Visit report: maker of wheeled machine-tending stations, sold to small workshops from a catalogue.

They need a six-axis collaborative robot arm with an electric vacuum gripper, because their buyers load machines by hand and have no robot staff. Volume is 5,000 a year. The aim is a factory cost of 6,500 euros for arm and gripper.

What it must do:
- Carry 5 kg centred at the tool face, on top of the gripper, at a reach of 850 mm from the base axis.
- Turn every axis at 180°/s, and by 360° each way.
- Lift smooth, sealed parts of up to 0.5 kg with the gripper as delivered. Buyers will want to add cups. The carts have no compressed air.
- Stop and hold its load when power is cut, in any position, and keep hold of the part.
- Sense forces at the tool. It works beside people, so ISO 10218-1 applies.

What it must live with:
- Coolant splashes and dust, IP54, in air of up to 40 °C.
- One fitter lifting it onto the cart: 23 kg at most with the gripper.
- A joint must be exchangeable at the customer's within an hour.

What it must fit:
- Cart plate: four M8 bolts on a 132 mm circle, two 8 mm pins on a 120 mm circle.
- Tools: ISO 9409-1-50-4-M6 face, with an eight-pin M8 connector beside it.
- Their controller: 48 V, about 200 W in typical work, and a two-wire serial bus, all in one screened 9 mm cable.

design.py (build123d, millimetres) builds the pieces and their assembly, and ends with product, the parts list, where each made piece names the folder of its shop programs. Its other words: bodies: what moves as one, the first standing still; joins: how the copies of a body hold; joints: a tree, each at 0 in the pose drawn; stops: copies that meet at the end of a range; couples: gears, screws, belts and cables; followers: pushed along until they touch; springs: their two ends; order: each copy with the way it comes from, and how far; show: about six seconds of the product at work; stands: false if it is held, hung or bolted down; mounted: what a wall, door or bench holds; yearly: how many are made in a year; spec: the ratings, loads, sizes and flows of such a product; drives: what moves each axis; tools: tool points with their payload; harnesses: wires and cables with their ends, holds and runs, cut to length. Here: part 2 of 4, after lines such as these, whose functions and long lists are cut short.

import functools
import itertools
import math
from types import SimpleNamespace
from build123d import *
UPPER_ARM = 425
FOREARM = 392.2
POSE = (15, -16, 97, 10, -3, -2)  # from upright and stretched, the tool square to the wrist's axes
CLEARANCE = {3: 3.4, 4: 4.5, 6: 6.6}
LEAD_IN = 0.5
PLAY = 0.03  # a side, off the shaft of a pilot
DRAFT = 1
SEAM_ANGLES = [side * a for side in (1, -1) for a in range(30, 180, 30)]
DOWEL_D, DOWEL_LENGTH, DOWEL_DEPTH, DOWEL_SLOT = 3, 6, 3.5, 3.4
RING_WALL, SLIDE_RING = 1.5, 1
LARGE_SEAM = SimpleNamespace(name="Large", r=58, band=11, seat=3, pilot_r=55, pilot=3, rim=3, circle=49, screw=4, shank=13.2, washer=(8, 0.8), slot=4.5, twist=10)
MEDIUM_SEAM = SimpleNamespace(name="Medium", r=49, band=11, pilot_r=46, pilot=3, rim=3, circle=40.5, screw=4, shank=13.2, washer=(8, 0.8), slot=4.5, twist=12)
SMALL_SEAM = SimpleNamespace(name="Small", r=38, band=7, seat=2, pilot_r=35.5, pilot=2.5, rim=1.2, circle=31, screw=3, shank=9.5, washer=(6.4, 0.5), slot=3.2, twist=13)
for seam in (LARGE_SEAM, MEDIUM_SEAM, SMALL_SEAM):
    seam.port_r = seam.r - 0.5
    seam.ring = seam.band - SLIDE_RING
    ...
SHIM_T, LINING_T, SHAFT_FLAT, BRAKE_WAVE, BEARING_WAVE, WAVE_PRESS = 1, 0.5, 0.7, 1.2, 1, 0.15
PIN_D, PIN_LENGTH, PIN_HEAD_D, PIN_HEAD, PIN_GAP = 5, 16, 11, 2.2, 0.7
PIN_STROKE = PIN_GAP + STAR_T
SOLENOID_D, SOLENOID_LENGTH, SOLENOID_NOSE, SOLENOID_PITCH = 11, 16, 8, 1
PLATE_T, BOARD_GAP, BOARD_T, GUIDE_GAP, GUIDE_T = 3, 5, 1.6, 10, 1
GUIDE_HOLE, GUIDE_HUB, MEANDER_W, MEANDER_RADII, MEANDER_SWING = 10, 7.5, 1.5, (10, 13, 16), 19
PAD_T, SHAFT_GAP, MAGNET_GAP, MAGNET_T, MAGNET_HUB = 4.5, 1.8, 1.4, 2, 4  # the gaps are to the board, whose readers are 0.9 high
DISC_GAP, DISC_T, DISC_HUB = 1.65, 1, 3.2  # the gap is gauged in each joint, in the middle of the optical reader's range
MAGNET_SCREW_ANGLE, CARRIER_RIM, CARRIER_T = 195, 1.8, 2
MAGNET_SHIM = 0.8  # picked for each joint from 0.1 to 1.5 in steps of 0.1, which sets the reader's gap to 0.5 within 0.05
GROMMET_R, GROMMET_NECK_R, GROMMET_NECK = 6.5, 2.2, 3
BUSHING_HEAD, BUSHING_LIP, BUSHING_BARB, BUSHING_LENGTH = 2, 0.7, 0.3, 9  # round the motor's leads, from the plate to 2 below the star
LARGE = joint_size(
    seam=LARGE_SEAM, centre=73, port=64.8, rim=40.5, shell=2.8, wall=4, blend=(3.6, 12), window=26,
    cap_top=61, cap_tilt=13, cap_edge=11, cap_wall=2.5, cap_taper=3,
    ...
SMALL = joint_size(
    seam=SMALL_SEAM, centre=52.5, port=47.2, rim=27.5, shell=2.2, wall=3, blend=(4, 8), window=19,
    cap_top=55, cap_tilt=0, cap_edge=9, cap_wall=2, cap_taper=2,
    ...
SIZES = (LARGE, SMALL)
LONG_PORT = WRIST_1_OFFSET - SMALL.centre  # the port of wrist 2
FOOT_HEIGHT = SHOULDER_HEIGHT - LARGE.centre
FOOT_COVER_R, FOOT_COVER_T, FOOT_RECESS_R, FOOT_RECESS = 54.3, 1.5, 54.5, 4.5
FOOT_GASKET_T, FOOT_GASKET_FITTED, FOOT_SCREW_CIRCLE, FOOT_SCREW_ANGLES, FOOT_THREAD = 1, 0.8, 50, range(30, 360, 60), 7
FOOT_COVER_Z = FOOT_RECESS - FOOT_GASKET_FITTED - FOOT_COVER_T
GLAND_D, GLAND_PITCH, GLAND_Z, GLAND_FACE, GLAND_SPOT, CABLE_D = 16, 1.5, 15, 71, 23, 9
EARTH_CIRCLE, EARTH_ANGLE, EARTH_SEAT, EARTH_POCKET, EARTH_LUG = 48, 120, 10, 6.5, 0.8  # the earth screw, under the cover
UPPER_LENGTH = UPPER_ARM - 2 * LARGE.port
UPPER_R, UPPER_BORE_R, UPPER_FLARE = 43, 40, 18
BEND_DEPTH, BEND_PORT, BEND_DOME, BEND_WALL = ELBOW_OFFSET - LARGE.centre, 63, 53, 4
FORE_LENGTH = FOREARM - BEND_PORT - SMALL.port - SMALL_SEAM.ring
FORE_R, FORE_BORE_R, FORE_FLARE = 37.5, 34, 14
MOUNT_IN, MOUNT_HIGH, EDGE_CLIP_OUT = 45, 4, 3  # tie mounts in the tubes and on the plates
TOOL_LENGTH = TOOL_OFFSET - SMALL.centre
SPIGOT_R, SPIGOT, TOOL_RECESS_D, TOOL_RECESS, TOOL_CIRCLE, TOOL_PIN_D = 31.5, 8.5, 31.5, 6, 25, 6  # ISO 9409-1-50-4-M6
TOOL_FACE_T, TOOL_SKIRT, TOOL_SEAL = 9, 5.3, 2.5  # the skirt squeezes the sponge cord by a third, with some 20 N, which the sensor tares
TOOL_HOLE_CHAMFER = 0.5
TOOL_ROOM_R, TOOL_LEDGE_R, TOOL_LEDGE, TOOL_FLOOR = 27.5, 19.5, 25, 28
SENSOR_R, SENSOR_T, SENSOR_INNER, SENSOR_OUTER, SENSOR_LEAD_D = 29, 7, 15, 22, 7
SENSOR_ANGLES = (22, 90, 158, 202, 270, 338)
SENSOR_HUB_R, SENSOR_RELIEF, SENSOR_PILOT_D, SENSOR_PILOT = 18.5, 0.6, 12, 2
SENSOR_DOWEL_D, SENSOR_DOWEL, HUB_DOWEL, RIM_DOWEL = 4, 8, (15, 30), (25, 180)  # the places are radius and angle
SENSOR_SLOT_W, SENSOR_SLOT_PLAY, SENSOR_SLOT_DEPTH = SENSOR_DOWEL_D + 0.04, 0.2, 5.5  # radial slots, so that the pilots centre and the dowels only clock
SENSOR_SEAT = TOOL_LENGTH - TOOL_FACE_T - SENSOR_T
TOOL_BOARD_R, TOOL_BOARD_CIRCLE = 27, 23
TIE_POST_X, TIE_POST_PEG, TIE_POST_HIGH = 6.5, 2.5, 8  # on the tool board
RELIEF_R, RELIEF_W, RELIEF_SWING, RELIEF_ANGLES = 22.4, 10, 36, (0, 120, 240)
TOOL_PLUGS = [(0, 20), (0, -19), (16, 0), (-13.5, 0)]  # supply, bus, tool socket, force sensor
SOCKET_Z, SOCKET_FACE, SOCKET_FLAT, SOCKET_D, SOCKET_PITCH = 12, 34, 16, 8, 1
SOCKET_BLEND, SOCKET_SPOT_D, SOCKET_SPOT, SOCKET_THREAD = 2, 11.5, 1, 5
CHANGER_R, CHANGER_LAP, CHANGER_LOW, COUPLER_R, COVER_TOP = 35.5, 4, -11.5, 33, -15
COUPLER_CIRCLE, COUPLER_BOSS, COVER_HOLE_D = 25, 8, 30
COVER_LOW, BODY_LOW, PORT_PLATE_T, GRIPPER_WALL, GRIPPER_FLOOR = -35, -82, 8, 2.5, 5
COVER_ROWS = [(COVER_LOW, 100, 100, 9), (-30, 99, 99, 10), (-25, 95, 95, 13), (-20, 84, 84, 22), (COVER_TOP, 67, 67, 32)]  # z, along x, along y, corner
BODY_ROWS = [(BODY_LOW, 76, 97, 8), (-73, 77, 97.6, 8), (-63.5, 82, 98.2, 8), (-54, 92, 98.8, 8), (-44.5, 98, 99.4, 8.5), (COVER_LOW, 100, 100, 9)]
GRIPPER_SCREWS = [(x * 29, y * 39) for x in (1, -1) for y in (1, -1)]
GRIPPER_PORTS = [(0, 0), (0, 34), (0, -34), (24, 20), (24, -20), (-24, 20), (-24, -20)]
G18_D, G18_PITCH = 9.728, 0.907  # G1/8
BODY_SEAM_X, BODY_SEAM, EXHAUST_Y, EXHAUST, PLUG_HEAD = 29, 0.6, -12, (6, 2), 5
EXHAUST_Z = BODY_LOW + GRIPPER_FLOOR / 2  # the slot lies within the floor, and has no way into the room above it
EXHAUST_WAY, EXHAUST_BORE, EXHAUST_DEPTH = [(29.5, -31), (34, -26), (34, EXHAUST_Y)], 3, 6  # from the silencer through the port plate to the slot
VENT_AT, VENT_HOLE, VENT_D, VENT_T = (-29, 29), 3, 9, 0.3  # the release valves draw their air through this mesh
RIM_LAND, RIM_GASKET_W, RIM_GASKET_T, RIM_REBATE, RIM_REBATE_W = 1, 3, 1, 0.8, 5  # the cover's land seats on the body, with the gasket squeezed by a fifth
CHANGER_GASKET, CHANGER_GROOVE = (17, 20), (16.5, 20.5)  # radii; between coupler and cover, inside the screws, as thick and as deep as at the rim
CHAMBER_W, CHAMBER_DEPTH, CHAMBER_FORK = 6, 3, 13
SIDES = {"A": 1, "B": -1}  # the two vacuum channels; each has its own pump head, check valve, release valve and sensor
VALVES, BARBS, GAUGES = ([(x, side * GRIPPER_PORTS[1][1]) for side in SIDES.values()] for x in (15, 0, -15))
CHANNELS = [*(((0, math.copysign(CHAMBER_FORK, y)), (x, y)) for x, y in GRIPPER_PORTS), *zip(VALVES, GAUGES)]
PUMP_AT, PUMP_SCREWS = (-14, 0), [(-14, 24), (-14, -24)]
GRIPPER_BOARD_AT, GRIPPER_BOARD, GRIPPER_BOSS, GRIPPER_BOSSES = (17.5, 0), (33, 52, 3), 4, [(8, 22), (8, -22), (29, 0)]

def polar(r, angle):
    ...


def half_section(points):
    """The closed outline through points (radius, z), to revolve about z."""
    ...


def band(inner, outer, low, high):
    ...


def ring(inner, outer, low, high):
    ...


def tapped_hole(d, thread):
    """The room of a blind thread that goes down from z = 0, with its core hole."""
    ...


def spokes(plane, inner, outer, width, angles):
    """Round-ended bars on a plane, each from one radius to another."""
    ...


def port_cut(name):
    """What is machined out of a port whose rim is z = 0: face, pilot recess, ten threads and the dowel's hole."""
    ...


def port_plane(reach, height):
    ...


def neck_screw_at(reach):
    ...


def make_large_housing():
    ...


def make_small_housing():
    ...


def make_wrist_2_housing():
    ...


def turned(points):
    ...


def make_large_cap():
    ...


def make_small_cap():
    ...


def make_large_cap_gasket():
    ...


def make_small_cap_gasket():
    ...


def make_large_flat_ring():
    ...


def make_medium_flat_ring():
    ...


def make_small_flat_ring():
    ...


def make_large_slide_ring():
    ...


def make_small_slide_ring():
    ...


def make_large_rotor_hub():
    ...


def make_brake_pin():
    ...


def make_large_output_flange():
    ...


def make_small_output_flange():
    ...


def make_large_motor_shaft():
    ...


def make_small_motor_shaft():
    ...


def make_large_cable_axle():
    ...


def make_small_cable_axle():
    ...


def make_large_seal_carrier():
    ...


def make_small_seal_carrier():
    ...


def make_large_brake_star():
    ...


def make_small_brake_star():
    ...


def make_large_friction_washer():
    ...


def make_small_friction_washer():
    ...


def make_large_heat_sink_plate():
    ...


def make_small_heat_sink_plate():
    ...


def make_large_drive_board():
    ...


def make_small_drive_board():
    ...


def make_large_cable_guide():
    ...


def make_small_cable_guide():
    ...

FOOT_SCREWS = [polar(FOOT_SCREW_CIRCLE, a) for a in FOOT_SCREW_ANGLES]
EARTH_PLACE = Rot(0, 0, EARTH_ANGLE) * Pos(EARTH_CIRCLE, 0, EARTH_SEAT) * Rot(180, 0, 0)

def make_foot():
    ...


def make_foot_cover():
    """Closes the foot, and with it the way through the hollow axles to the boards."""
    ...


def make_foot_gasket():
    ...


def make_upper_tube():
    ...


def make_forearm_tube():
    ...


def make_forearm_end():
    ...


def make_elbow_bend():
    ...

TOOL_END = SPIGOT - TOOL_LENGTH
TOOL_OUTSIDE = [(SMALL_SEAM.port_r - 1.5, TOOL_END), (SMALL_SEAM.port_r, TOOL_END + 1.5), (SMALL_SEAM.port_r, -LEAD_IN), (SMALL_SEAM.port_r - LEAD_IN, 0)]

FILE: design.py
TOOL_ROOM = [(TOOL_ROOM_R, -SMALL_SEAM.pilot), (TOOL_ROOM_R, -TOOL_LEDGE), (TOOL_LEDGE_R, -TOOL_LEDGE), (TOOL_LEDGE_R, -TOOL_FLOOR), (SENSOR_PILOT_D / 2, -TOOL_FLOOR)]
SENSOR_ROOM = [(SPIGOT_R + 0.4, TOOL_END), (SPIGOT_R + 0.4, -SENSOR_SEAT), (SENSOR_PILOT_D / 2 + 0.3, -SENSOR_SEAT), (SENSOR_PILOT_D / 2, 0.3 - SENSOR_SEAT)]
TOOL_FLANGE_TOP = TOOL_FACE_T + TOOL_SKIRT
TOOL_FLANGE_OUTSIDE = [(SPIGOT_R - 0.8, 0), (SPIGOT_R - 0.02, 0.8), (SPIGOT_R - 0.02, TOOL_FLANGE_TOP)]
TOOL_FLANGE_RECESS = [(TOOL_RECESS_D / 2 + LEAD_IN, 0), (TOOL_RECESS_D / 2, LEAD_IN), (TOOL_RECESS_D / 2, TOOL_RECESS), (0, TOOL_RECESS)]
TOOL_FLANGE_BACK = [(SENSOR_R + LEAD_IN, TOOL_FLANGE_TOP), (SENSOR_R, TOOL_FLANGE_TOP - LEAD_IN), (SENSOR_R, TOOL_FACE_T),  # only the sensor's rim bears
                    (SENSOR_HUB_R + 1, TOOL_FACE_T), (SENSOR_HUB_R + 1, TOOL_FACE_T - SENSOR_RELIEF), (0, TOOL_FACE_T - SENSOR_RELIEF)]


def make_tool_housing():
    with BuildPart() as piece:
        revolve(half_section([*TOOL_OUTSIDE, (TOOL_ROOM_R, 0), *TOOL_ROOM, *SENSOR_ROOM[::-1]]))
        add(port_cut("Small"), mode=Mode.SUBTRACT)
        with Locations((0, 0, -TOOL_FLOOR)), PolarLocations(SENSOR_INNER, 6):
            CounterSinkHole(CLEARANCE[3] / 2, 3.36, counter_sink_angle=90)
        with PolarLocations(TOOL_BOARD_CIRCLE, 3, 60):
            Hole(1.5)
        with Locations(polar(*HUB_DOWEL)):
            Hole(SENSOR_DOWEL_D / 2)
        with BuildSketch(Plane.XY.offset(-TOOL_FLOOR)):  # the ledge is milled away but for three bosses
            for a in RELIEF_ANGLES:
                SlotArc(Edge.make_circle(RELIEF_R, start_angle=-RELIEF_SWING, end_angle=RELIEF_SWING).rotate(Axis.Z, a), RELIEF_W)
        extrude(amount=TOOL_FLOOR - TOOL_LEDGE, mode=Mode.SUBTRACT)
        with BuildSketch(Plane.XZ), Locations((SOCKET_FACE, -SOCKET_Z)):
            RectangleRounded(10, SOCKET_FLAT, SOCKET_BLEND, align=(Align.MIN, Align.CENTER))
        extrude(amount=25, both=True, mode=Mode.SUBTRACT)
        with Locations(port_plane(SOCKET_FACE, -SOCKET_Z).location):
            CounterBoreHole(SOCKET_D / 2, SOCKET_SPOT_D / 2, SOCKET_SPOT, 10)
    return piece.part


def make_tool_flange():
    with BuildPart() as piece:
        revolve(half_section([*TOOL_FLANGE_OUTSIDE, *TOOL_FLANGE_BACK, *TOOL_FLANGE_RECESS[::-1]]))
        with PolarLocations(TOOL_CIRCLE, 4, 45):
            Hole(3)
        with Locations((TOOL_CIRCLE, 0)):
            add(ring(0, TOOL_PIN_D / 2, 0, TOOL_RECESS), mode=Mode.SUBTRACT)
        chamfer(piece.edges().group_by(Axis.Z)[0].filter_by(lambda e: e.radius < TOOL_PIN_D), TOOL_HOLE_CHAMFER)
        with Locations((0, 0, TOOL_FACE_T)), Locations([polar(SENSOR_OUTER, a) for a in SENSOR_ANGLES]):
            add(tapped_hole(3, 6), mode=Mode.SUBTRACT)
        with Locations(polar(*RIM_DOWEL)):
            add(ring(0, SENSOR_DOWEL_D / 2, TOOL_FACE_T - SENSOR_DOWEL / 2, TOOL_FACE_T), mode=Mode.SUBTRACT)
    return piece.part


def make_tool_board():
    with BuildPart() as piece:
        with BuildSketch():
            Circle(TOOL_BOARD_R)
            Circle(SENSOR_LEAD_D / 2, mode=Mode.SUBTRACT)
            with PolarLocations(TOOL_BOARD_CIRCLE, 3, 60):
                Circle(1.6, mode=Mode.SUBTRACT)
            with Locations(TOOL_PLUGS[0]), Locations((0, -0.35)):  # for the supply plug's peg
                Circle(1.5, mode=Mode.SUBTRACT)
            with Locations((TIE_POST_X, 0)):
                Circle(TIE_POST_PEG / 2, mode=Mode.SUBTRACT)
        extrude(amount=BOARD_T)
    return piece.part


# ---------------------------------------------------------------- gripper
def gripper_loft(rows, inset=0, drop=0):
    with BuildPart() as body:
        for k, (z, long, wide, corner) in enumerate(rows):
            with BuildSketch(Plane.XY.offset(z - drop * k / (len(rows) - 1))):
                RectangleRounded(long - 2 * inset, wide - 2 * inset, corner - inset)
        loft()
    return body.part


def gripper_cover_room():
    with BuildPart() as room:
        add(gripper_loft(COVER_ROWS, GRIPPER_WALL, 3))
        with BuildSketch(Plane.XY.offset(COVER_LOW)), Locations(GRIPPER_SCREWS):
            Circle(4)
        extrude(amount=COVER_TOP - COVER_LOW, taper=-2 * DRAFT, mode=Mode.SUBTRACT)
        with BuildSketch(Plane.XY.offset(COVER_TOP - COUPLER_BOSS)), PolarLocations(COUPLER_CIRCLE, 4):
            Circle(4)
        extrude(amount=COUPLER_BOSS, taper=-2 * DRAFT, mode=Mode.SUBTRACT)
        with BuildSketch(Plane.XY.offset(COVER_TOP)):
            Circle(COVER_HOLE_D / 2)
        extrude(amount=-4, taper=-3 * DRAFT)
    return room.part


def gripper_rim(inset):
    """Length, width and corner of the seam between cover and body, so far inside it."""
    _, long, wide, corner = COVER_ROWS[0]
    return long - 2 * inset, wide - 2 * inset, corner - inset


def make_gripper_gasket():
    with BuildPart() as piece:
        with BuildSketch():
            RectangleRounded(*gripper_rim(RIM_LAND + 0.1))
            RectangleRounded(*gripper_rim(RIM_LAND + 0.1 + RIM_GASKET_W), mode=Mode.SUBTRACT)
        extrude(amount=RIM_GASKET_T)
    return piece.part


def make_changer_gasket():
    return ring(*CHANGER_GASKET, 0, RIM_GASKET_T)


def make_gripper_cover():
    with BuildPart() as piece:
        add(gripper_loft(COVER_ROWS))
        add(gripper_cover_room(), mode=Mode.SUBTRACT)
        with BuildSketch(Plane.XY.offset(COVER_LOW)):
            RectangleRounded(*gripper_rim(RIM_LAND))
            RectangleRounded(*gripper_rim(RIM_LAND + RIM_REBATE_W), mode=Mode.SUBTRACT)
        extrude(amount=RIM_REBATE, mode=Mode.SUBTRACT)
        add(ring(*CHANGER_GROOVE, COVER_TOP - RIM_REBATE, COVER_TOP), mode=Mode.SUBTRACT)
        with PolarLocations(COUPLER_CIRCLE, 4):
            Hole(2)
        with Locations([Pos(x, y, COVER_LOW) * Rot(180, 0, 0) for x, y in GRIPPER_SCREWS]):
            add(tapped_hole(4, 7), mode=Mode.SUBTRACT)
    return piece.part


def gripper_body_skin():
    """A fine seam runs down each flat side, next to each corner."""
    (low, _, narrow, _), (high, _, wide, _) = BODY_ROWS[0], BODY_ROWS[-1]
    with BuildPart() as skin:
        add(gripper_loft(BODY_ROWS))
        for side in (1, -1):
            lean = Vector(0, side * (wide - narrow) / 2, high - low)
            with BuildSketch(Plane.XY.offset(low)), Locations([(x, side * narrow / 2) for x in (BODY_SEAM_X, -BODY_SEAM_X)]):
                RegularPolygon(BODY_SEAM, 4)
            extrude(amount=lean.length, dir=lean, mode=Mode.SUBTRACT)
    return skin.part


def gripper_body_room():
    with BuildPart() as room:
        add(gripper_loft(BODY_ROWS, GRIPPER_WALL))
        split(bisect_by=Plane.XY.offset(BODY_LOW + GRIPPER_FLOOR))
        fillet(room.faces().sort_by(Axis.Z)[0].edges(), 1)
        with BuildSketch(Plane.XY.offset(BODY_LOW + GRIPPER_FLOOR)), Locations(GRIPPER_BOSSES):
            Circle(3.5)
        extrude(amount=GRIPPER_BOSS, taper=4 * DRAFT, mode=Mode.SUBTRACT)
    return room.part


def make_gripper_body():
    with BuildPart() as piece:
        add(gripper_body_skin())
        add(gripper_body_room(), mode=Mode.SUBTRACT)
        with BuildSketch(Plane.XY.offset(BODY_LOW)):
            with Locations(GRIPPER_SCREWS):
                Circle(CLEARANCE[4] / 2)
            with Locations(*VALVES, *BARBS, *GAUGES, EXHAUST_WAY[0]):
                Circle(2.5)
            with Locations(VENT_AT):
                Circle(VENT_HOLE / 2)
            with Locations(*PUMP_SCREWS, *GRIPPER_BOSSES):
                Circle(1.5)
        extrude(amount=GRIPPER_FLOOR + GRIPPER_BOSS, mode=Mode.SUBTRACT)
        with BuildSketch(Plane.YZ.offset(BODY_ROWS[0][1] / 2)), Locations((EXHAUST_Y, EXHAUST_Z)):
            SlotOverall(*EXHAUST)
        extrude(amount=EXHAUST_DEPTH, both=True, mode=Mode.SUBTRACT)
        with Locations(EXHAUST_WAY[-1]):
            add(ring(0, EXHAUST_BORE / 2, BODY_LOW, EXHAUST_Z), mode=Mode.SUBTRACT)
    return piece.part


def make_gripper_board():
    with BuildPart() as piece:
        with BuildSketch():
            with Locations(GRIPPER_BOARD_AT):
                RectangleRounded(*GRIPPER_BOARD)
            with Locations(GRIPPER_BOSSES):
                Circle(1.6, mode=Mode.SUBTRACT)
        extrude(amount=BOARD_T)
    return piece.part


def port_plate_outline():
    with BuildSketch() as outline:
        RectangleRounded(*BODY_ROWS[0][1:])
        with Locations(GRIPPER_SCREWS):
            Circle(CLEARANCE[4] / 2, mode=Mode.SUBTRACT)
    return outline.sketch


def make_port_plate():
    """Four ports on channel A and three on B, and the exhaust. The body's floor closes the channels; a film of sealant lies between the two."""
    with BuildPart() as piece:
        extrude(port_plate_outline(), amount=PORT_PLATE_T)
        with BuildSketch(Plane.XY.offset(PORT_PLATE_T)):
            for channels, width in ((CHANNELS, CHAMBER_W), (itertools.pairwise(EXHAUST_WAY), EXHAUST_BORE)):
                for start, end in channels:
                    SlotCenterPoint((Vector(start) + Vector(end)) / 2, end, width)
        extrude(amount=-CHAMBER_DEPTH, mode=Mode.SUBTRACT)
        with Locations(VENT_AT):
            Hole(VENT_HOLE / 2)
        with Locations(GRIPPER_PORTS):
            Hole(G18_D / 2)
        with BuildSketch(), Locations(GRIPPER_SCREWS):
            Circle(4)
        extrude(amount=5, mode=Mode.SUBTRACT)
    return piece.part


# ---------------------------------------------------------------- bought: strain wave gear units (teeth not drawn)
def raceway(j):
    """The two V grooves of the crossed roller bearing."""
    r, z, half = j.ring_r + 0.7, j.race_top - j.roller, j.roller / math.sqrt(2) + 0.05
    return [(r - half, z), (r, z - half), (r + half, z), (r, z + half)]


def o_ring_groove(j, bore, face, way):
    cord = j.o_rings[2]
    return band(bore / 2 - 0.17 * cord, bore / 2 + 1.17 * cord, *sorted((face, face + way * 0.8 * cord)))


def flexspline(j):
    tube, hub = j.teeth_r - 0.05, j.ring_r + 1.4
    with BuildPart() as piece:
        revolve(half_section([(tube - 0.6, j.pad + 0.5), (tube, j.pad + 0.5), (tube, j.shoulder - 1.6), (hub, j.shoulder - 1.6), (hub, j.race_top), (j.gear_r - PLAY, j.race_top),
                              (j.gear_r - PLAY, j.shoulder - 0.6), (j.gear_r - 0.6, j.shoulder), (hub, j.shoulder), (hub, j.shoulder - 1), (tube - 0.6, j.shoulder - 1)]))
        revolve(half_section(o_ring_groove(j, j.o_rings[1], j.shoulder, -1)), mode=Mode.SUBTRACT)
        with PolarLocations(j.gear_circle, 12, j.gear_start):
            Hole(j.seam.screw / 2 + 0.25)
    return piece.part


def lip_seal_room(j):
    return band(j.ring_r, j.ring_r + 0.7 * j.roller, j.race_low, j.race_low + 0.7 * j.roller)


def outer_race(j):
    with BuildPart() as piece:
        revolve(half_section(band(j.ring_r + 1.4, j.gear_r - PLAY, j.race_low, j.race_top)))
        for room in (raceway(j), lip_seal_room(j)):
            revolve(half_section(room), mode=Mode.SUBTRACT)
        with PolarLocations(j.gear_circle, 12, j.gear_start):
            Hole(j.seam.screw / 2 + 0.25)
    return piece.part


def ring_thread_end(j):
    return j.ring_screw - j.seam.pilot + 1.5


def inner_race(j):
    with BuildPart() as piece:
        revolve(half_section(band(j.teeth_r + 0.6, j.ring_r, j.ring_top, j.race_top - 0.3)))
        revolve(half_section(raceway(j)), mode=Mode.SUBTRACT)
        with BuildSketch(), PolarLocations(j.ring_circle, j.ring_screws, -15):
            Circle(j.seam.screw / 2)
        extrude(amount=ring_thread_end(j), mode=Mode.SUBTRACT)
    return piece.part

def rollers(j):
    with BuildPart() as piece:
        with Locations([Rot(0, 0, 360 * k / j.rollers) * Pos(j.ring_r + 0.7, 0, j.race_top - j.roller) * Rot(0, 45 * (-1) ** k, 0) for k in range(j.rollers)]):
            Cylinder(j.roller / 2 - 0.03, j.roller - 0.25)
    return piece.part


def toothed_ring(j):
    r = j.ring_r - 0.02
    with BuildPart() as piece:
        revolve(half_section([(j.teeth_r, j.pad), (r - LEAD_IN, j.pad), (r, j.pad + LEAD_IN), (r, j.ring_top), (j.teeth_r, j.ring_top)]))
        revolve(half_section(o_ring_groove(j, j.o_rings[0], j.pad, 1)), mode=Mode.SUBTRACT)
        with PolarLocations(j.ring_circle, j.ring_screws, -15):
            Hole(j.seam.screw / 2 + 0.25)
    return piece.part


def wave_generator(j):
    """Cam and thin bearing, drawn round."""
    bore, r, low, top = j.wave_bore / 2, j.teeth_r - 0.7, j.pad + 0.6, j.ring_top
    balls = 0.85 * r
    return turned([(bore, low), (r, low), (r, top), (balls + 1.2, top), (balls + 1.2, top - 1), (balls - 1.2, top - 1), (balls - 1.2, top), (bore + 0.4, top), (bore, top - 0.4)])


def o_ring(bore, cord):
    with BuildPart() as piece:
        Torus((bore + cord) / 2, cord / 2)
    return piece.part


# ---------------------------------------------------------------- bought: frameless motors
MOTOR_SLOTS, MOTOR_POLES, AIR_GAP = 18, 20, 0.6


def stator(j):
    r = j.stator_r - 0.025
    with BuildPart() as piece:
        revolve(half_section([(j.gap_r, j.stack_low), (r, j.stack_low), (r, j.stack_top - 0.4), (r - 0.4, j.stack_top), (j.gap_r, j.stack_top)]))
        with BuildSketch(), PolarLocations(j.gap_r, MOTOR_SLOTS):
            Rectangle(2.4, 1.2)
        extrude(amount=j.stack_top, mode=Mode.SUBTRACT)
    return piece.part


def windings(j):
    inner, outer, edge = j.gap_r + 1.3, j.stator_r - j.stator_rim, 0.3 * j.winding
    with BuildPart() as piece:
        for face, way in ((j.stack_low, -1), (j.stack_top, 1)):
            end = face + way * j.winding
            revolve(half_section([(inner, face), (outer, face), (outer, end - way * edge), (outer - edge, end), (inner + edge, end), (inner, end - way * edge)]))
            with Locations((0, 0, end)), PolarLocations((inner + outer) / 2, MOTOR_SLOTS, j.lead_angle + 10):
                Box(outer - inner + 2, 1, 1.5 * j.winding, mode=Mode.SUBTRACT)
    return piece.part


def rotor(j):
    bore, r, low, top = j.rotor_bore / 2, j.gap_r - AIR_GAP, j.stack_low - 2, j.stack_top + 2
    with BuildPart() as piece:
        revolve(half_section([(bore, low + 0.4), (bore + 0.4, low), (r, low), (r, top), (bore, top)]))
        with BuildSketch(), PolarLocations(r, MOTOR_POLES):
            Rectangle(4.5, 0.5)
        extrude(amount=top, mode=Mode.SUBTRACT)
    return piece.part


# ---------------------------------------------------------------- bought: bearings, seals, brake and encoder parts
def ball_track(r, width):
    return [(r, width / 2 - 0.8), (r - 0.4, width / 2 - 0.4), (r - 0.4, width / 2 + 0.4), (r, width / 2 + 0.8)]


def bearing_inner(j):
    r, land, w = j.shaft_r, j.bearing[3] / 2, j.bearing_w
    return turned([(r, 0.3), (r + 0.3, 0), (land, 0), *ball_track(land, w), (land, w), (r + 0.3, w), (r, w - 0.3)])


def bearing_outer(j):
    """The outer ring with balls and both seals."""
    gap, r, w, land = j.bearing[3] / 2 + 0.05, j.bearing_r, j.bearing_w, j.bearing_r - 1.8
    return turned([(gap, 0.3), (land, 0.3), (land, 0), (r - 0.3, 0), (r, 0.3), (r, w - 0.3), (r - 0.3, w), (land, w), (land, w - 0.3), (gap, w - 0.3), *ball_track(gap, w)[::-1]])


def shaft_seal(j):
    lip, r, w = j.seal[0] / 2, j.seal[1] / 2 + 0.04, j.seal[2]
    return turned([(lip, 0), (lip + 0.9, 0), (lip + 1.3, w - 1.2), (r - 0.9, w - 1.2), (r - 0.9, 0), (r, 0), (r, w - 0.5), (r - 0.5, w), (lip + 0.6, w), (lip, 1)])


def wave_washer(inner, outer, sheet, high):
    """Drawn a little into the faces that it presses on, at z = 0 and z = high."""
    wave = (high - sheet) / 2 + WAVE_PRESS
    rims = [Edge.make_spline([(*polar(r, a), wave - WAVE_PRESS + wave * math.cos(math.radians(3 * a))) for a in range(0, 360, 10)], periodic=True) for r in (inner, outer)]
    with BuildPart() as piece:
        extrude(Face.make_surface_from_curves(*rims), amount=sheet, dir=(0, 0, 1))
    return piece.part


def brake_wave_spring(j):
    return wave_washer(j.shaft_r + 0.15, j.shim_r, j.brake_spring[0], BRAKE_WAVE)


def bearing_wave_washer(j):
    """Its force outweighs the wave generator's thrust at the joint's peak torque, 120 or 40 N."""
    return wave_washer(j.bearing[3] / 2 + 0.5, j.bearing_r - 0.3, j.bearing_spring[0], BEARING_WAVE)


def circlip(j):
    thick, groove, back, lug = j.clip
    inner, gap = groove / 2, 0.9 * lug
    with BuildPart() as piece:
        with BuildSketch():
            with Locations((0, 0.2 * back)):
                Circle(inner + 0.8 * back)
            with Locations((0, -0.6 * inner)):
                Rectangle(3 * gap, inner + lug, align=(Align.CENTER, Align.MAX))
            Circle(inner + lug, mode=Mode.INTERSECT)
            Circle(inner, mode=Mode.SUBTRACT)
            Rectangle(gap, inner + 2 * lug, align=(Align.CENTER, Align.MAX), mode=Mode.SUBTRACT)
            with Locations([(x, -math.sqrt((inner + 0.55 * lug) ** 2 - gap**2)) for x in (gap, -gap)]):
                Circle(0.22 * lug, mode=Mode.SUBTRACT)
        extrude(amount=thick)
    return piece.part


PLUNGER_D, PLUNGER_LOW, PLUNGER_TOP, ROD_D = 5, 3, SOLENOID_LENGTH - 1.5 - PIN_STROKE, 2
ROD_REACH = SMALL.plate + PLATE_T - SMALL.star + PIN_GAP


def make_solenoid():
    rod, room, stop = ROD_D / 2 + 0.05, PLUNGER_D / 2 + 0.05, PLUNGER_TOP + PIN_STROKE
    return turned([(rod, -PLATE_T), (SOLENOID_NOSE / 2, -PLATE_T), (SOLENOID_NOSE / 2, 0), (SOLENOID_D / 2, 0), (SOLENOID_D / 2, SOLENOID_LENGTH),
                   (rod, SOLENOID_LENGTH), (rod, stop), (room, stop), (room, PLUNGER_LOW), (rod, PLUNGER_LOW)])


def make_solenoid_plunger():
    """Its tail ends in a button: with the cap off, a finger releases the brake."""
    rod, button = ROD_D / 2, SOLENOID_LENGTH + 1.5
    return turned([(0, -ROD_REACH), (rod, -ROD_REACH), (rod, PLUNGER_LOW), (PLUNGER_D / 2, PLUNGER_LOW), (PLUNGER_D / 2, PLUNGER_TOP), (rod, PLUNGER_TOP),
                   (rod, button), (2, button), (2, button + 1), (1.5, button + 1.5), (0, button + 1.5)])


def encoder_disc(j):
    """Its hub slides on the shaft, clear of the circlip. While the bond cures, a vacuum gauge plate on the board's standoffs holds its face square and at its height."""
    bore, low = j.shaft_r + 0.02, j.disc - DISC_HUB
    return turned([(bore, low), (bore + 2, low), (bore + 2, j.disc - DISC_T), (j.disc_r, j.disc - DISC_T), (j.disc_r, j.disc), (bore, j.disc)])


def magnet_ring(j):
    """It lies on a shim on the axle's shoulder, and the set screw draws flat on flat. The shim is picked by a depth gauge from the shoulder to the reader."""
    hub = j.magnet_seat_r + MAGNET_HUB
    with BuildPart() as piece:
        revolve(half_section([(0, 0), (j.magnet_r, 0), (j.magnet_r, MAGNET_T), (hub, MAGNET_T), (hub, MAGNET_T + MAGNET_HUB), (0, MAGNET_T + MAGNET_HUB)]))
        with BuildSketch():
            Circle(j.magnet_seat_r)
            split(bisect_by=Plane.YZ.offset(-j.axle_flat))
        extrude(amount=MAGNET_T + MAGNET_HUB, mode=Mode.SUBTRACT)
        with Locations(magnet_screw_at(j)):
            Hole(1.5, MAGNET_HUB + 1)
    return piece.part


def magnet_screw_at(j):
    return port_plane(j.magnet_seat_r - 0.02 + MAGNET_HUB, MAGNET_T + 1.6).location


def encoder_shim(j):
    return ring(j.magnet_seat_r, j.magnet_seat_r + 1, 0, MAGNET_SHIM)


def lead_bushing(j):
    """Its halves close on the motor's leads as it snaps into the plate, whose top is z = 0; its barrel shields them from the star."""
    r, bore, low = j.bushing_d / 2, j.bushing_bore / 2, -BUSHING_LENGTH
    return turned([(bore, low + 1), (bore + 0.3, low), (r - 0.2, low), (r, low + LEAD_IN), (r, -PLATE_T - 1.5), (r + BUSHING_BARB, -PLATE_T), (r, -PLATE_T), (r, 0),
                   (r + BUSHING_LIP, 0), (r + BUSHING_LIP, BUSHING_HEAD), (bore + LEAD_IN, BUSHING_HEAD), (bore, BUSHING_HEAD - 1)])


def thermal_pad(j):
    with BuildPart() as piece:
        Box(*j.pad_size, PAD_T, align=(Align.CENTER, Align.CENTER, Align.MIN))
    return piece.part


def grommet(j):
    """A tie round its neck grips both pairs, so that twist and pull end here and not in the plugs; the meanders give as the twist shortens the leads."""
    waist, bore, neck, top = GUIDE_HOLE / 2, j.grip_bore / 2, GROMMET_NECK_R, j.grip + GROMMET_NECK
    return turned([(3.5, -1), (4, -1.5), (GROMMET_R, -1.5), (GROMMET_R, 0), (waist, 0), (waist, GUIDE_T), (GROMMET_R, GUIDE_T), (GROMMET_R, GUIDE_T + 1.5), (waist - 0.5, GUIDE_T + 1.5),
                   (neck, j.grip), (neck, top), (bore, top), (bore, j.grip), (3.5, GUIDE_T + 1)])


# ---------------------------------------------------------------- bought: fasteners
def socket_screw(head, d, length, key, socket):
    """A screw from the half section of its head."""
    with BuildPart() as piece:
        revolve(half_section([(0, -length), (0.4 * d, -length), (d / 2, 0.1 * d - length), *head, (0, head[-1][1])]))
        with BuildSketch(Plane.XY.offset(head[-1][1])):
            RegularPolygon(key / 2, 6, major_radius=False)
        extrude(amount=-socket, mode=Mode.SUBTRACT)
    return piece.part


def cap_screw(d, length):
    r, key = {3: (2.75, 2.5), 4: (3.5, 3), 6: (5, 5)}[d]
    return socket_screw([(d / 2, 0), (r, 0), (r, 0.9 * d), (r - 0.1 * d, d)], d, length, key, 0.55 * d)


def sunk_screw(d, length):
    return socket_screw([(d / 2, -0.62 * d), (1.12 * d, 0)], d, length, d / 2 + 0.5, 0.44 * d)


def set_screw(d, length):
    return socket_screw([(d / 2, 0)], d, length, d / 2, 2)


def button_screw(length, d=3):
    r, high, key = {2.5: (2.35, 1.4, 1.5), 3: (2.85, 1.65, 2)}[d]
    return socket_screw([(d / 2, 0), (r, 0), (r, 0.15 * high), (0.8 * r, 0.64 * high), (0.45 * r, high)], d, length, key, 1)


def hexagon_part(sections, flats, low, high):
    """A turned part with a hexagon from low to high; sections are its half section and, if any, that of its bore."""
    with BuildPart() as piece:
        with BuildSketch(Plane.XY.offset(low)):
            RegularPolygon(flats / 2, 6, major_radius=False)
        extrude(amount=high - low)
        for points, mode in zip(sections, (Mode.ADD, Mode.SUBTRACT)):
            revolve(half_section(points), mode=mode)
    return piece.part


def coupling_screw(s):
    """Hexagon screw with a captive washer; z = 0 is the washer's underside."""
    r, (washer, thick), (flats, head) = s.screw / 2, s.washer, {3: (5.5, 2), 4: (6.9, 2.8)}[s.screw]
    return hexagon_part([[(0, -s.shank), (0.8 * r, -s.shank), (r, 0.2 * r - s.shank), (r, 0), (washer / 2, 0), (washer / 2, thick), (0, thick)]], flats, thick, thick + head)


STANDOFF_STUD = {BOARD_GAP: 8, GUIDE_GAP: 5, 6: 5, 8: 5, 22: 5}  # by length


def standoff_thread(length):
    return min(length - 1, 6)


def standoff(length):
    return hexagon_part([band(0, 1.5, -STANDOFF_STUD[length], 0), band(0, 1.5, length - standoff_thread(length), length)], 5.5, 0, length)


def dowel(d, length):
    return turned([(0, 0), (0.4 * d, 0), (d / 2, 0.1 * d), (d / 2, length - 0.1 * d), (0.4 * d, length), (0, length)])


def make_tie_mount():
    """Its adhesive foot lies on the tube's wall at x = 0."""
    with BuildPart() as piece:
        Box(2 * MOUNT_HIGH, 5, 9)
        Box(3, 9, 19)
        with Locations((-FORE_BORE_R, 0)):
            Cylinder(FORE_BORE_R, 19, mode=Mode.INTERSECT)
        with Locations((-2.25, 0)):
            Box(1.5, 9, 3.2, mode=Mode.SUBTRACT)
    return piece.part


def make_edge_clip():
    """Grips the edge of a 3 mm plate at x = 0 and carries a tie."""
    with BuildPart() as piece:
        with Locations((EDGE_CLIP_OUT, 0)):
            Box(EDGE_CLIP_OUT + 5, 6, PLATE_T + 1.6, align=(Align.MAX, Align.CENTER, Align.CENTER))
        Box(6, 6, PLATE_T - 0.04, align=(Align.MAX, Align.CENTER, Align.CENTER), mode=Mode.SUBTRACT)
        with Locations((EDGE_CLIP_OUT / 2, 0)):
            Box(1.2, 6, 2.8, mode=Mode.SUBTRACT)
    return piece.part


def make_tie_post():
    """Its peg snaps into the tool board, whose top is z = 0; its arm holds the leads on the axis."""
    r = TIE_POST_PEG / 2
    with BuildPart() as piece:
        revolve(half_section([(0, -BOARD_T - 1.5), (r - 0.4, -BOARD_T - 1.5), (r + 0.3, -BOARD_T), (r, -BOARD_T), (r, 0), (r + 1, 0), (r + 0.5, TIE_POST_HIGH + 2), (0, TIE_POST_HIGH + 2)]))
        with Locations((0, 0, TIE_POST_HIGH)):
            Box(TIE_POST_X - 1.5, 3, 4, align=(Align.MAX, Align.CENTER, Align.CENTER))
            with Locations((3.2 - TIE_POST_X, 0)):
                Box(1.2, 3, 2.6, mode=Mode.SUBTRACT)
    return piece.part


def make_cable_gland():
    return hexagon_part([[(0, -8), (GLAND_D / 2, -8), (GLAND_D / 2, 6), (9.5, 6), (9.5, 17), (7, 22), (0, 22)], band(0, CABLE_D / 2, -8, 22)], 19, 0, 5)


# ---------------------------------------------------------------- bought: tool end and gripper
def make_force_sensor():
    r, pilot, rim, top = SENSOR_R - PLAY, SENSOR_PILOT_D / 2 - 0.02, SENSOR_T - SENSOR_RELIEF, SENSOR_T + SENSOR_PILOT
    with BuildPart() as piece:
        revolve(half_section([(0, 0), (r - LEAD_IN, 0), (r, LEAD_IN), (r, rim), (SENSOR_HUB_R, rim), (SENSOR_HUB_R, SENSOR_T), (pilot, SENSOR_T), (pilot, top - 0.3), (pilot - 0.3, top), (0, top)]))
        for (circle, angle), low in ((RIM_DOWEL, 0), (HUB_DOWEL, SENSOR_T - SENSOR_SLOT_DEPTH)):
            slot = spokes(Plane.XY.offset(low), circle - SENSOR_SLOT_PLAY, circle + SENSOR_SLOT_PLAY, SENSOR_SLOT_W, [angle])
            extrude(slot, amount=SENSOR_SLOT_DEPTH, mode=Mode.SUBTRACT)
        with Locations((0, 0, SENSOR_T)):
            with PolarLocations(SENSOR_INNER, 6):
                Hole(1.5, 6)
            with Locations([polar(SENSOR_OUTER, a) for a in SENSOR_ANGLES]):
                CounterBoreHole(1.7, 3, 4)
    return piece.part


def make_tool_socket():
    """M8 panel plug with eight pins, IEC 61076-2-104."""
    with BuildPart() as piece:
        revolve(half_section([(0, -SOCKET_THREAD), (4, -SOCKET_THREAD), (4, 0), (5.2, 0), (5.2, 1.5), (4, 1.5), (4, 9), (3.1, 9), (3.1, 3), (0, 3)]))
        with BuildSketch(Plane.XY.offset(3)), Locations((0, 0), *[polar(2, 360 * k / 7) for k in range(7)]):
            Circle(0.3)
        extrude(amount=4)
    return piece.part


PLUG_ELBOW, PLUG_TAIL = 15, 24


def make_tool_plug():
    with BuildPart() as piece:
        revolve(half_section([(4, 3), (5, 3), (5, 9.5), (4.4, 10), (4.4, PLUG_ELBOW), (0, PLUG_ELBOW), (0, 9), (4, 9)]))
        with Locations(Pos(0, 0, PLUG_ELBOW) * Rot(-90, 0, 0)):
            add(turned([(0, -5.5), (3.5, -5.5), (5, -4), (5, 14), (3.6, PLUG_TAIL), (0, PLUG_TAIL)]))
    return piece.part


BUTTON_Z, CHANGER_LEAD_ANGLE, LATCH_AT = -5, 205, (31, 0, -3.5)


def make_changer():
    with BuildPart() as piece:
        revolve(half_section([(0, 3), (15.2, 3), (15.72, 2.5), (15.72, 0), (SPIGOT_R, 0), (SPIGOT_R, CHANGER_LAP), (CHANGER_R - 1, CHANGER_LAP), (CHANGER_R, CHANGER_LAP - 1),
                              (CHANGER_R, CHANGER_LOW + 1), (CHANGER_R - 1, CHANGER_LOW), (17.5, CHANGER_LOW), (17.5, CHANGER_LOW + 3), (18, CHANGER_LOW + 3), (18, CHANGER_LOW + 6), (0, CHANGER_LOW + 6)]))
        with Locations(Pos(0, 0, CHANGER_LOW) * Rot(180, 0, 0)), PolarLocations(TOOL_CIRCLE, 4, 45):
            CounterBoreHole(3.3, 5.4, 6.5)
        with Locations((TOOL_CIRCLE, 0, 0)):
            Hole(TOOL_PIN_D / 2 + 0.02, 4.5)
        with Locations(LATCH_AT):  # the latch's window
            Box(9, 13, 16, align=(Align.MIN, Align.CENTER, Align.MAX), mode=Mode.SUBTRACT)
        with Locations((0, CHANGER_R, BUTTON_Z)):
            Cylinder(2.5, 20, rotation=(90, 0, 0), mode=Mode.SUBTRACT)
    return piece.part


def make_changer_latch():
    """The jaw that shows in the changer's window."""
    with BuildPart() as piece:
        Box(3.5, 10, 6, align=(Align.MIN, Align.CENTER, Align.MAX))
        fillet(piece.faces().sort_by(Axis.X)[-1].edges(), 1.2)
    return piece.part


def make_changer_button():
    return turned([(0, -10), (2.5, -10), (2.5, 5), (4.8, 5), (4.8, 17), (3.8, 18.5), (0, 18.5)])


def make_changer_coupler():
    with BuildPart() as piece:
        revolve(half_section([(0, COVER_TOP), (COUPLER_R, COVER_TOP), (COUPLER_R, CHANGER_LOW), (17.45, CHANGER_LOW), (17.45, CHANGER_LOW + 6), (0, CHANGER_LOW + 6)]))
        with Locations((0, 0, CHANGER_LOW)), PolarLocations(COUPLER_CIRCLE, 4):
            CounterSinkHole(CLEARANCE[4] / 2, 1.12 * 4, counter_sink_angle=90)
    return piece.part


CONTACTS_LOW, CONTACTS_SOCKET = COVER_TOP - 6, (7, -4)


def make_changer_contacts():
    """The insulator under the coupler, with a JST GH socket for the gripper's board."""
    with BuildPart() as piece:
        revolve(half_section([(0, CONTACTS_LOW), (COVER_HOLE_D / 2 - 1, CONTACTS_LOW), (COVER_HOLE_D / 2 - 0.2, COVER_TOP), (0, COVER_TOP)]))
        with Locations((*CONTACTS_SOCKET, CONTACTS_LOW)):
            Box(4.4, 6.5, 6.2, mode=Mode.SUBTRACT)
    return piece.part


PUMP_INLETS, PUMP_OUTLET, PUMP_MOTOR = [(-9, side * 13, 26) for side in SIDES.values()], (9, -13, 26), (0, 0, 44)
VALVE_HIGH, BARB_HIGH, GAUGE_HIGH = 24, 19, 16


def make_vacuum_pump():
    up = (Align.CENTER, Align.CENTER, Align.MIN)
    with BuildPart() as piece:
        Box(16, 56, 2, align=up)
        Box(26, 38, 18, align=up)
        fillet(piece.edges().filter_by(Axis.Z).filter_by(lambda e: abs(e.center().X) > 12 or abs(e.center().Y) > 27), 3)
        for (x, y, z), r in (*((inlet, 1.6) for inlet in PUMP_INLETS), (PUMP_OUTLET, 1.6), (PUMP_MOTOR, 12)):
            with Locations((x, y)):
                Cylinder(r, z, align=up)
        with Locations([(x - PUMP_AT[0], y) for x, y in PUMP_SCREWS]):
            Hole(1.7)
    return piece.part


def make_release_valve():
    return hexagon_part([[(0, -4), (2.5, -4), (2.5, 0), (5, 0), (5, 5), (7, 5), (7, VALVE_HIGH), (0, VALVE_HIGH)], band(0, 1, -4, 4)], 12, 0, 5)


def make_hose_barb():
    return hexagon_part([[(0, -4), (2.5, -4), (2.5, 0), (1.6, 12), (1.6, BARB_HIGH), (0, BARB_HIGH)], band(0, 1, -4, BARB_HIGH)], 8, 0, 12)


def make_vacuum_sensor():
    return hexagon_part([[(0, -4), (2.5, -4), (2.5, 0), (4.3, 0), (4.3, GAUGE_HIGH), (0, GAUGE_HIGH)], band(0, 0.5, -4, 2)], 9, 0, 5)


def make_port_plug():
    return socket_screw([(G18_D / 2, 0), (7, 0), (7, PLUG_HEAD - 0.8), (6.2, PLUG_HEAD)], G18_D, 5, 5, 4)


def make_cup_fitting():
    return hexagon_part([[(0, -5), (G18_D / 2, -5), (G18_D / 2, 0), (3.5, 3), (3.5, 8), (0, 8)], band(0, 2, -5, 8)], 13, 0, 3)


def make_suction_cup():
    return turned([(3.5, 3), (7.5, 3), (7.5, 8), (12, 12.5), (12, 13.5), (8, 17), (12, 21.5), (11.2, 22), (6.5, 17), (10.6, 13), (5.8, 8), (3.5, 8)])


# ---------------------------------------------------------------- where everything stands
def port_of(frame, j, reach=None):
    return frame * port_plane(reach or j.port, j.centre).location


FOOT_AT = Rot(0, 0, -POSE[0])
FOOT_PORT = FOOT_AT * Pos(0, 0, FOOT_HEIGHT)
BASE_AT = FOOT_PORT * Rot(0, 0, POSE[0] - 90)
SHOULDER_AT = port_of(BASE_AT, LARGE) * Rot(0, 0, -POSE[1])
UPPER_AT = port_of(SHOULDER_AT, LARGE)
ELBOW_AT = SHOULDER_AT * Pos(UPPER_ARM, 0, 0) * Rot(0, 0, 180)
BEND_AT = ELBOW_AT * Rot(0, 0, 180 - POSE[2])
FORE_AT = BEND_AT * port_plane(BEND_PORT, -BEND_DEPTH).location
WRIST_1_AT = BEND_AT * Pos(FOREARM, 0, SMALL.centre - BEND_DEPTH) * Rot(0, 180, 0)
END_AT = port_of(WRIST_1_AT, SMALL)
WRIST_2_PORT = WRIST_1_AT * Rot(0, 0, POSE[3])
WRIST_2_AT = WRIST_2_PORT * port_plane(LONG_PORT, SMALL.centre).location.inverse()
WRIST_3_PORT = WRIST_2_AT * Rot(0, 0, POSE[4] - 90)
WRIST_3_AT = WRIST_3_PORT * port_plane(SMALL.port, SMALL.centre).location.inverse()
TOOL_AT = WRIST_3_AT * Rot(0, 0, POSE[5] + 90)
FACE_AT = TOOL_AT * Pos(0, 0, -TOOL_LENGTH)
SOCKET_AT = TOOL_AT * port_plane(SOCKET_FACE - SOCKET_SPOT, -SOCKET_Z).location
SENSOR_DOWELS = [Pos(*polar(*RIM_DOWEL), TOOL_FACE_T - SENSOR_DOWEL / 2), Pos(*polar(*HUB_DOWEL), TOOL_LENGTH - TOOL_FLOOR - SENSOR_DOWEL)]
GLAND_AT = FOOT_AT * Pos(-GLAND_FACE, 0, GLAND_Z) * Rot(0, -90, 0)
EARTH_AT = FOOT_AT * EARTH_PLACE
GRIPPER_FLOOR_AT = FACE_AT * Pos(0, 0, BODY_LOW + GRIPPER_FLOOR)
PORTS_AT = FACE_AT * Pos(0, 0, BODY_LOW - PORT_PLATE_T)
TIE_MOUNTS = [tube * Pos(bore, 0, z) for tube, bore, length in ((UPPER_AT, UPPER_BORE_R, UPPER_LENGTH), (FORE_AT, FORE_BORE_R, FORE_LENGTH)) for z in (MOUNT_IN, length - MOUNT_IN)]
FLIP, AXLE_TURN = Rot(180, 0, 0), Rot(0, 0, MAGNET_SCREW_ANGLE)

LINKS = ["foot", "turret", "upper arm", "forearm", "wrist link 1", "wrist link 2", "tool"]
JOINTS = [  # number, its number among joints of its size, where housing and output flange stand, and the link of each
    SimpleNamespace(name=name, n=n, k=(n - 1) % 3 + 1, size=size, at=at, out_at=out_at, link=LINKS[link], out_link=LINKS[out_link])
    for n, (name, size, at, out_at, link, out_link) in enumerate([
        ("base", LARGE, BASE_AT, FOOT_PORT, 1, 0), ("shoulder", LARGE, SHOULDER_AT, port_of(BASE_AT, LARGE), 2, 1), ("elbow", LARGE, ELBOW_AT, BEND_AT, 2, 3),
        ("wrist 1", SMALL, WRIST_1_AT, WRIST_2_PORT, 3, 4), ("wrist 2", SMALL, WRIST_2_AT, WRIST_3_PORT, 4, 5), ("wrist 3", SMALL, WRIST_3_AT, TOOL_AT, 5, 6)], 1)]
SEAMS = [  # the ten couplings, by the copy that has the port and the number of their flat ring
    SimpleNamespace(n=n, size=size, at=at, port=port, link=LINKS[link], ring=f"{size.name} flat ring-{k}")
    for n, (size, at, port, link, k) in enumerate([
        (LARGE_SEAM, FOOT_PORT, "Foot-1", 0, 1), (LARGE_SEAM, port_of(BASE_AT, LARGE), "Large housing-1", 1, 2), (LARGE_SEAM, UPPER_AT, "Large housing-2", 2, 4),
        (LARGE_SEAM, port_of(ELBOW_AT, LARGE), "Large housing-3", 2, 5), (LARGE_SEAM, BEND_AT, "Elbow bend-1", 3, 3), (MEDIUM_SEAM, FORE_AT, "Elbow bend-1", 3, 1),
        (SMALL_SEAM, END_AT, "Small housing-1", 3, 4), (SMALL_SEAM, WRIST_2_PORT, "Wrist 2 housing-1", 4, 1), (SMALL_SEAM, WRIST_3_PORT, "Small housing-2", 5, 2),
        (SMALL_SEAM, TOOL_AT, "Tool housing-1", 6, 3)], 1)]
NECK_SCREWS = [joint.at * Pos(neck_screw_at(reach)) for joint, reach in zip(JOINTS[3:], (SMALL.port, LONG_PORT, SMALL.port))]


def in_joints(j, piece, *places, output=False):
    """Copies of a piece in each joint of one size, on its housing or on its output."""
    return [(joint.out_at if output else joint.at) * place * piece for joint in JOINTS if joint.size is j for place in places or [Pos()]]


def in_all_joints(piece, places):
    return [copy for j in SIZES for copy in in_joints(j, piece, *places(j)) if places(j)]


def up(*heights):
    return [Pos(0, 0, z) for z in heights]


def around(r, angles, z, turn=Pos()):
    return [Rot(0, 0, a) * Pos(r, 0, z) * turn for a in angles]


def on_posts(j, z, length=None):
    return around(j.post_circle, [a for a in j.posts if length in (None, j.posts[a])], z, Rot(0, 0, 30))


def at_pin(j, z):
    return around(j.pin_circle, [j.pin_angle], z)


def coupling_screws(d):
    screw = coupling_screw(LARGE_SEAM if d == 4 else SMALL_SEAM)
    return [s.at * place * screw for s in SEAMS if s.size.screw == d for place in around(s.size.circle, SEAM_ANGLES, s.size.rim)]


def several(frame, piece, places):
    return [frame * place * piece for place in places]


if __name__ == "__main__":
    large_flat_ring, small_flat_ring = make_large_flat_ring(), make_small_flat_ring()
    assembly = Compound(children=[
        FOOT_AT * make_foot(),  # Foot-1
        FOOT_AT * Pos(0, 0, FOOT_RECESS - FOOT_GASKET_T) * make_foot_gasket(),  # Foot gasket-1
        FOOT_AT * Pos(0, 0, FOOT_COVER_Z) * make_foot_cover(),  # Foot cover-1
        *several(FOOT_AT, button_screw(8), [Pos(x, y, FOOT_COVER_Z) * FLIP for x, y in FOOT_SCREWS]),  # Foot screw
        GLAND_AT * make_cable_gland(),  # Cable gland-1
        EARTH_AT * Pos(0, 0, EARTH_LUG) * cap_screw(3, 6),  # Earth screw-1
        *in_joints(LARGE, make_large_housing()),  # Large housing
        *several(Pos(), make_small_housing(), [WRIST_1_AT, WRIST_3_AT]),  # Small housing
        WRIST_2_AT * make_wrist_2_housing(),  # Wrist 2 housing-1
        UPPER_AT * make_upper_tube(),  # Upper tube-1
        BEND_AT * make_elbow_bend(),  # Elbow bend-1
        FORE_AT * make_forearm_tube(),  # Forearm tube-1
        END_AT * make_forearm_end(),  # Forearm end-1
        *in_joints(LARGE, make_large_output_flange(), output=True),  # Large output flange
        *in_joints(LARGE, large_flat_ring, *up(SLIDE_RING)),  # Large flat ring
        *in_joints(LARGE, make_large_slide_ring()),  # Large slide ring
        *in_joints(LARGE, make_large_cap()),  # Large cap
        *in_joints(LARGE, make_large_cap_gasket(), LARGE.rim_plane.location),  # Large cap gasket
        *in_joints(LARGE, flexspline(LARGE)),  # Large flexspline
        *in_joints(LARGE, outer_race(LARGE)),  # Large outer race
        *in_joints(LARGE, rollers(LARGE)),  # Large rollers
        *in_joints(LARGE, turned(lip_seal_room(LARGE))),  # Large lip seal
        *in_joints(LARGE, inner_race(LARGE), output=True),  # Large inner race
        *in_joints(LARGE, toothed_ring(LARGE), output=True),  # Large toothed ring
        *in_joints(LARGE, wave_generator(LARGE)),  # Large wave generator
        *in_joints(LARGE, o_ring(*LARGE.o_rings[::2]), *up(LARGE.pad + 0.4 * LARGE.o_rings[2]), output=True),  # Large flange O-ring
        *in_joints(LARGE, o_ring(*LARGE.o_rings[1:]), *up(LARGE.shoulder - 0.4 * LARGE.o_rings[2])),  # Large brim O-ring
        *in_joints(LARGE, cap_screw(LARGE.seam.screw, LARGE.gear_screw), *around(LARGE.gear_circle, LARGE.gear_angles, LARGE.race_low, FLIP)),  # Large gear screw
        *in_joints(LARGE, sunk_screw(LARGE.seam.screw, LARGE.ring_screw), *around(LARGE.ring_circle, range(-15, 345, 360 // LARGE.ring_screws), -LARGE.seam.pilot, FLIP), output=True),  # Large flange screw
        *in_joints(LARGE, stator(LARGE)),  # Large stator
        *in_joints(LARGE, windings(LARGE)),  # Large windings
        *in_joints(LARGE, rotor(LARGE)),  # Large rotor
        *in_joints(LARGE, make_large_rotor_hub()),  # Large rotor hub

        *in_joints(LARGE, make_large_motor_shaft()),  # Large motor shaft
        *in_joints(LARGE, bearing_inner(LARGE), *up(LARGE.front_bearing, LARGE.rear_bearing)),  # Large bearing inner ring
        *in_joints(LARGE, bearing_outer(LARGE), *up(LARGE.front_bearing, LARGE.rear_bearing)),  # Large bearing outer ring
        *in_joints(LARGE, bearing_wave_washer(LARGE), *up(LARGE.lip_low - BEARING_WAVE)),  # Large wave washer
        *in_joints(LARGE, make_large_seal_carrier()),  # Large seal carrier
        *in_joints(LARGE, shaft_seal(LARGE), *up(LARGE.shoulder + 1 - LARGE.seal[2])),  # Large shaft seal
        *in_joints(LARGE, make_large_cable_axle(), AXLE_TURN),  # Large cable axle
        *in_joints(LARGE, circlip(LARGE), *up(LARGE.clip_low, LARGE.clip_high)),  # Large circlip
        *in_joints(LARGE, ring(LARGE.shaft_r + 0.05, LARGE.shim_r, 0, SHIM_T), *up(LARGE.shim)),  # Large brake shim
        *in_joints(LARGE, make_large_friction_washer(), *up(*LARGE.friction_washers)),  # Large friction washer
        *in_joints(LARGE, ring(LARGE.shaft_r + 0.2, LARGE.shim_r, 0, LINING_T), *up(*LARGE.linings)),  # Large friction lining
        *in_joints(LARGE, make_large_brake_star(), Pos(0, 0, LARGE.star) * Rot(0, 0, LARGE.pin_angle + 180 / LARGE.star_points)),  # Large brake star
        *in_joints(LARGE, brake_wave_spring(LARGE), *up(LARGE.shim - BRAKE_WAVE)),  # Large brake wave spring
        *in_joints(LARGE, make_large_heat_sink_plate(), *up(LARGE.plate)),  # Large heat sink plate
        *in_joints(LARGE, lead_bushing(LARGE), *around(LARGE.lead_circle, [LARGE.lead_angle], LARGE.plate + PLATE_T)),  # Large lead bushing
        *in_joints(LARGE, thermal_pad(LARGE), Pos(LARGE.pad_x, 0, LARGE.plate + PLATE_T)),  # Large thermal pad
        *in_joints(LARGE, encoder_disc(LARGE)),  # Large encoder disc
        *in_joints(LARGE, make_large_drive_board(), *up(LARGE.board)),  # Large drive board
        *in_joints(LARGE, encoder_shim(LARGE), *up(LARGE.axle_shoulder)),  # Large encoder shim
        *in_joints(LARGE, magnet_ring(LARGE), Pos(0, 0, LARGE.magnet) * AXLE_TURN),  # Large encoder magnet ring
        *in_joints(LARGE, make_large_cable_guide(), *up(LARGE.guide)),  # Large cable guide
        *in_joints(LARGE, grommet(LARGE), *up(LARGE.guide)),  # Large grommet
        *in_joints(SMALL, make_small_output_flange(), output=True),  # Small output flange
        *in_joints(SMALL, small_flat_ring, *up(SLIDE_RING)),  # Small flat ring
        *in_joints(SMALL, make_small_slide_ring()),  # Small slide ring
        *in_joints(SMALL, make_small_cap()),  # Small cap
        *in_joints(SMALL, make_small_cap_gasket(), SMALL.rim_plane.location),  # Small cap gasket
        *in_joints(SMALL, flexspline(SMALL)),  # Small flexspline
        *in_joints(SMALL, outer_race(SMALL)),  # Small outer race
        *in_joints(SMALL, rollers(SMALL)),  # Small rollers
        *in_joints(SMALL, turned(lip_seal_room(SMALL))),  # Small lip seal
        *in_joints(SMALL, inner_race(SMALL), output=True),  # Small inner race
        *in_joints(SMALL, toothed_ring(SMALL), output=True),  # Small toothed ring
        *in_joints(SMALL, wave_generator(SMALL)),  # Small wave generator
        *in_joints(SMALL, o_ring(*SMALL.o_rings[::2]), *up(SMALL.pad + 0.4 * SMALL.o_rings[2]), output=True),  # Small flange O-ring
        *in_joints(SMALL, o_ring(*SMALL.o_rings[1:]), *up(SMALL.shoulder - 0.4 * SMALL.o_rings[2])),  # Small brim O-ring
        *in_joints(SMALL, cap_screw(SMALL.seam.screw, SMALL.gear_screw), *around(SMALL.gear_circle, SMALL.gear_angles, SMALL.race_low, FLIP)),  # Small gear screw
        *in_joints(SMALL, sunk_screw(SMALL.seam.screw, SMALL.ring_screw), *around(SMALL.ring_circle, range(-15, 345, 360 // SMALL.ring_screws), -SMALL.seam.pilot, FLIP), output=True),  # Small flange screw
        *in_joints(SMALL, stator(SMALL)),  # Small stator
        *in_joints(SMALL, windings(SMALL)),  # Small windings
        *in_joints(SMALL, rotor(SMALL)),  # Small rotor
        *in_joints(SMALL, make_small_motor_shaft()),  # Small motor shaft
        *in_joints(SMALL, bearing_inner(SMALL), *up(SMALL.front_bearing, SMALL.rear_bearing)),  # Small bearing inner ring
        *in_joints(SMALL, bearing_outer(SMALL), *up(SMALL.front_bearing, SMALL.rear_bearing)),  # Small bearing outer ring
        *in_joints(SMALL, bearing_wave_washer(SMALL), *up(SMALL.lip_low - BEARING_WAVE)),  # Small wave washer
        *in_joints(SMALL, make_small_seal_carrier()),  # Small seal carrier
        *in_joints(SMALL, shaft_seal(SMALL), *up(SMALL.shoulder + 1 - SMALL.seal[2])),  # Small shaft seal
        *in_joints(SMALL, make_small_cable_axle(), AXLE_TURN),  # Small cable axle
        *in_joints(SMALL, circlip(SMALL), *up(SMALL.clip_low, SMALL.clip_high)),  # Small circlip
        *in_joints(SMALL, ring(SMALL.shaft_r + 0.05, SMALL.shim_r, 0, SHIM_T), *up(SMALL.shim)),  # Small brake shim
        *in_joints(SMALL, make_small_friction_washer(), *up(*SMALL.friction_washers)),  # Small friction washer
        *in_joints(SMALL, ring(SMALL.shaft_r + 0.2, SMALL.shim_r, 0, LINING_T), *up(*SMALL.linings)),  # Small friction lining
        *in_joints(SMALL, make_small_brake_star(), Pos(0, 0, SMALL.star) * Rot(0, 0, SMALL.pin_angle + 180 / SMALL.star_points)),  # Small brake star
        *in_joints(SMALL, brake_wave_spring(SMALL), *up(SMALL.shim - BRAKE_WAVE)),  # Small brake wave spring
        *in_joints(SMALL, make_small_heat_sink_plate(), *up(SMALL.plate)),  # Small heat sink plate
        *in_joints(SMALL, lead_bushing(SMALL), *around(SMALL.lead_circle, [SMALL.lead_angle], SMALL.plate + PLATE_T)),  # Small lead bushing
        *in_joints(SMALL, thermal_pad(SMALL), Pos(SMALL.pad_x, 0, SMALL.plate + PLATE_T)),  # Small thermal pad
        *in_joints(SMALL, encoder_disc(SMALL)),  # Small encoder disc
        *in_joints(SMALL, make_small_drive_board(), *up(SMALL.board)),  # Small drive board
        *in_joints(SMALL, encoder_shim(SMALL), *up(SMALL.axle_shoulder)),  # Small encoder shim
        *in_joints(SMALL, magnet_ring(SMALL), Pos(0, 0, SMALL.magnet) * AXLE_TURN),  # Small encoder magnet ring
        *in_joints(SMALL, make_small_cable_guide(), *up(SMALL.guide)),  # Small cable guide
        *in_joints(SMALL, grommet(SMALL), *up(SMALL.guide)),  # Small grommet
        *several(Pos(), large_flat_ring, [SEAMS[2].at, SEAMS[3].at]),  # Large flat ring
        FORE_AT * make_medium_flat_ring(),  # Medium flat ring-1
        END_AT * small_flat_ring,  # Small flat ring-4
        *coupling_screws(4),  # Large coupling screw
        *coupling_screws(3),  # Small coupling screw
        *several(Pos(), dowel(DOWEL_D, DOWEL_LENGTH), [s.at * Pos(-s.size.circle, 0, -s.size.pilot - DOWEL_DEPTH) for s in SEAMS]),  # Alignment dowel
        *in_all_joints(make_brake_pin(), lambda j: at_pin(j, j.pin_foot)),  # Brake pin
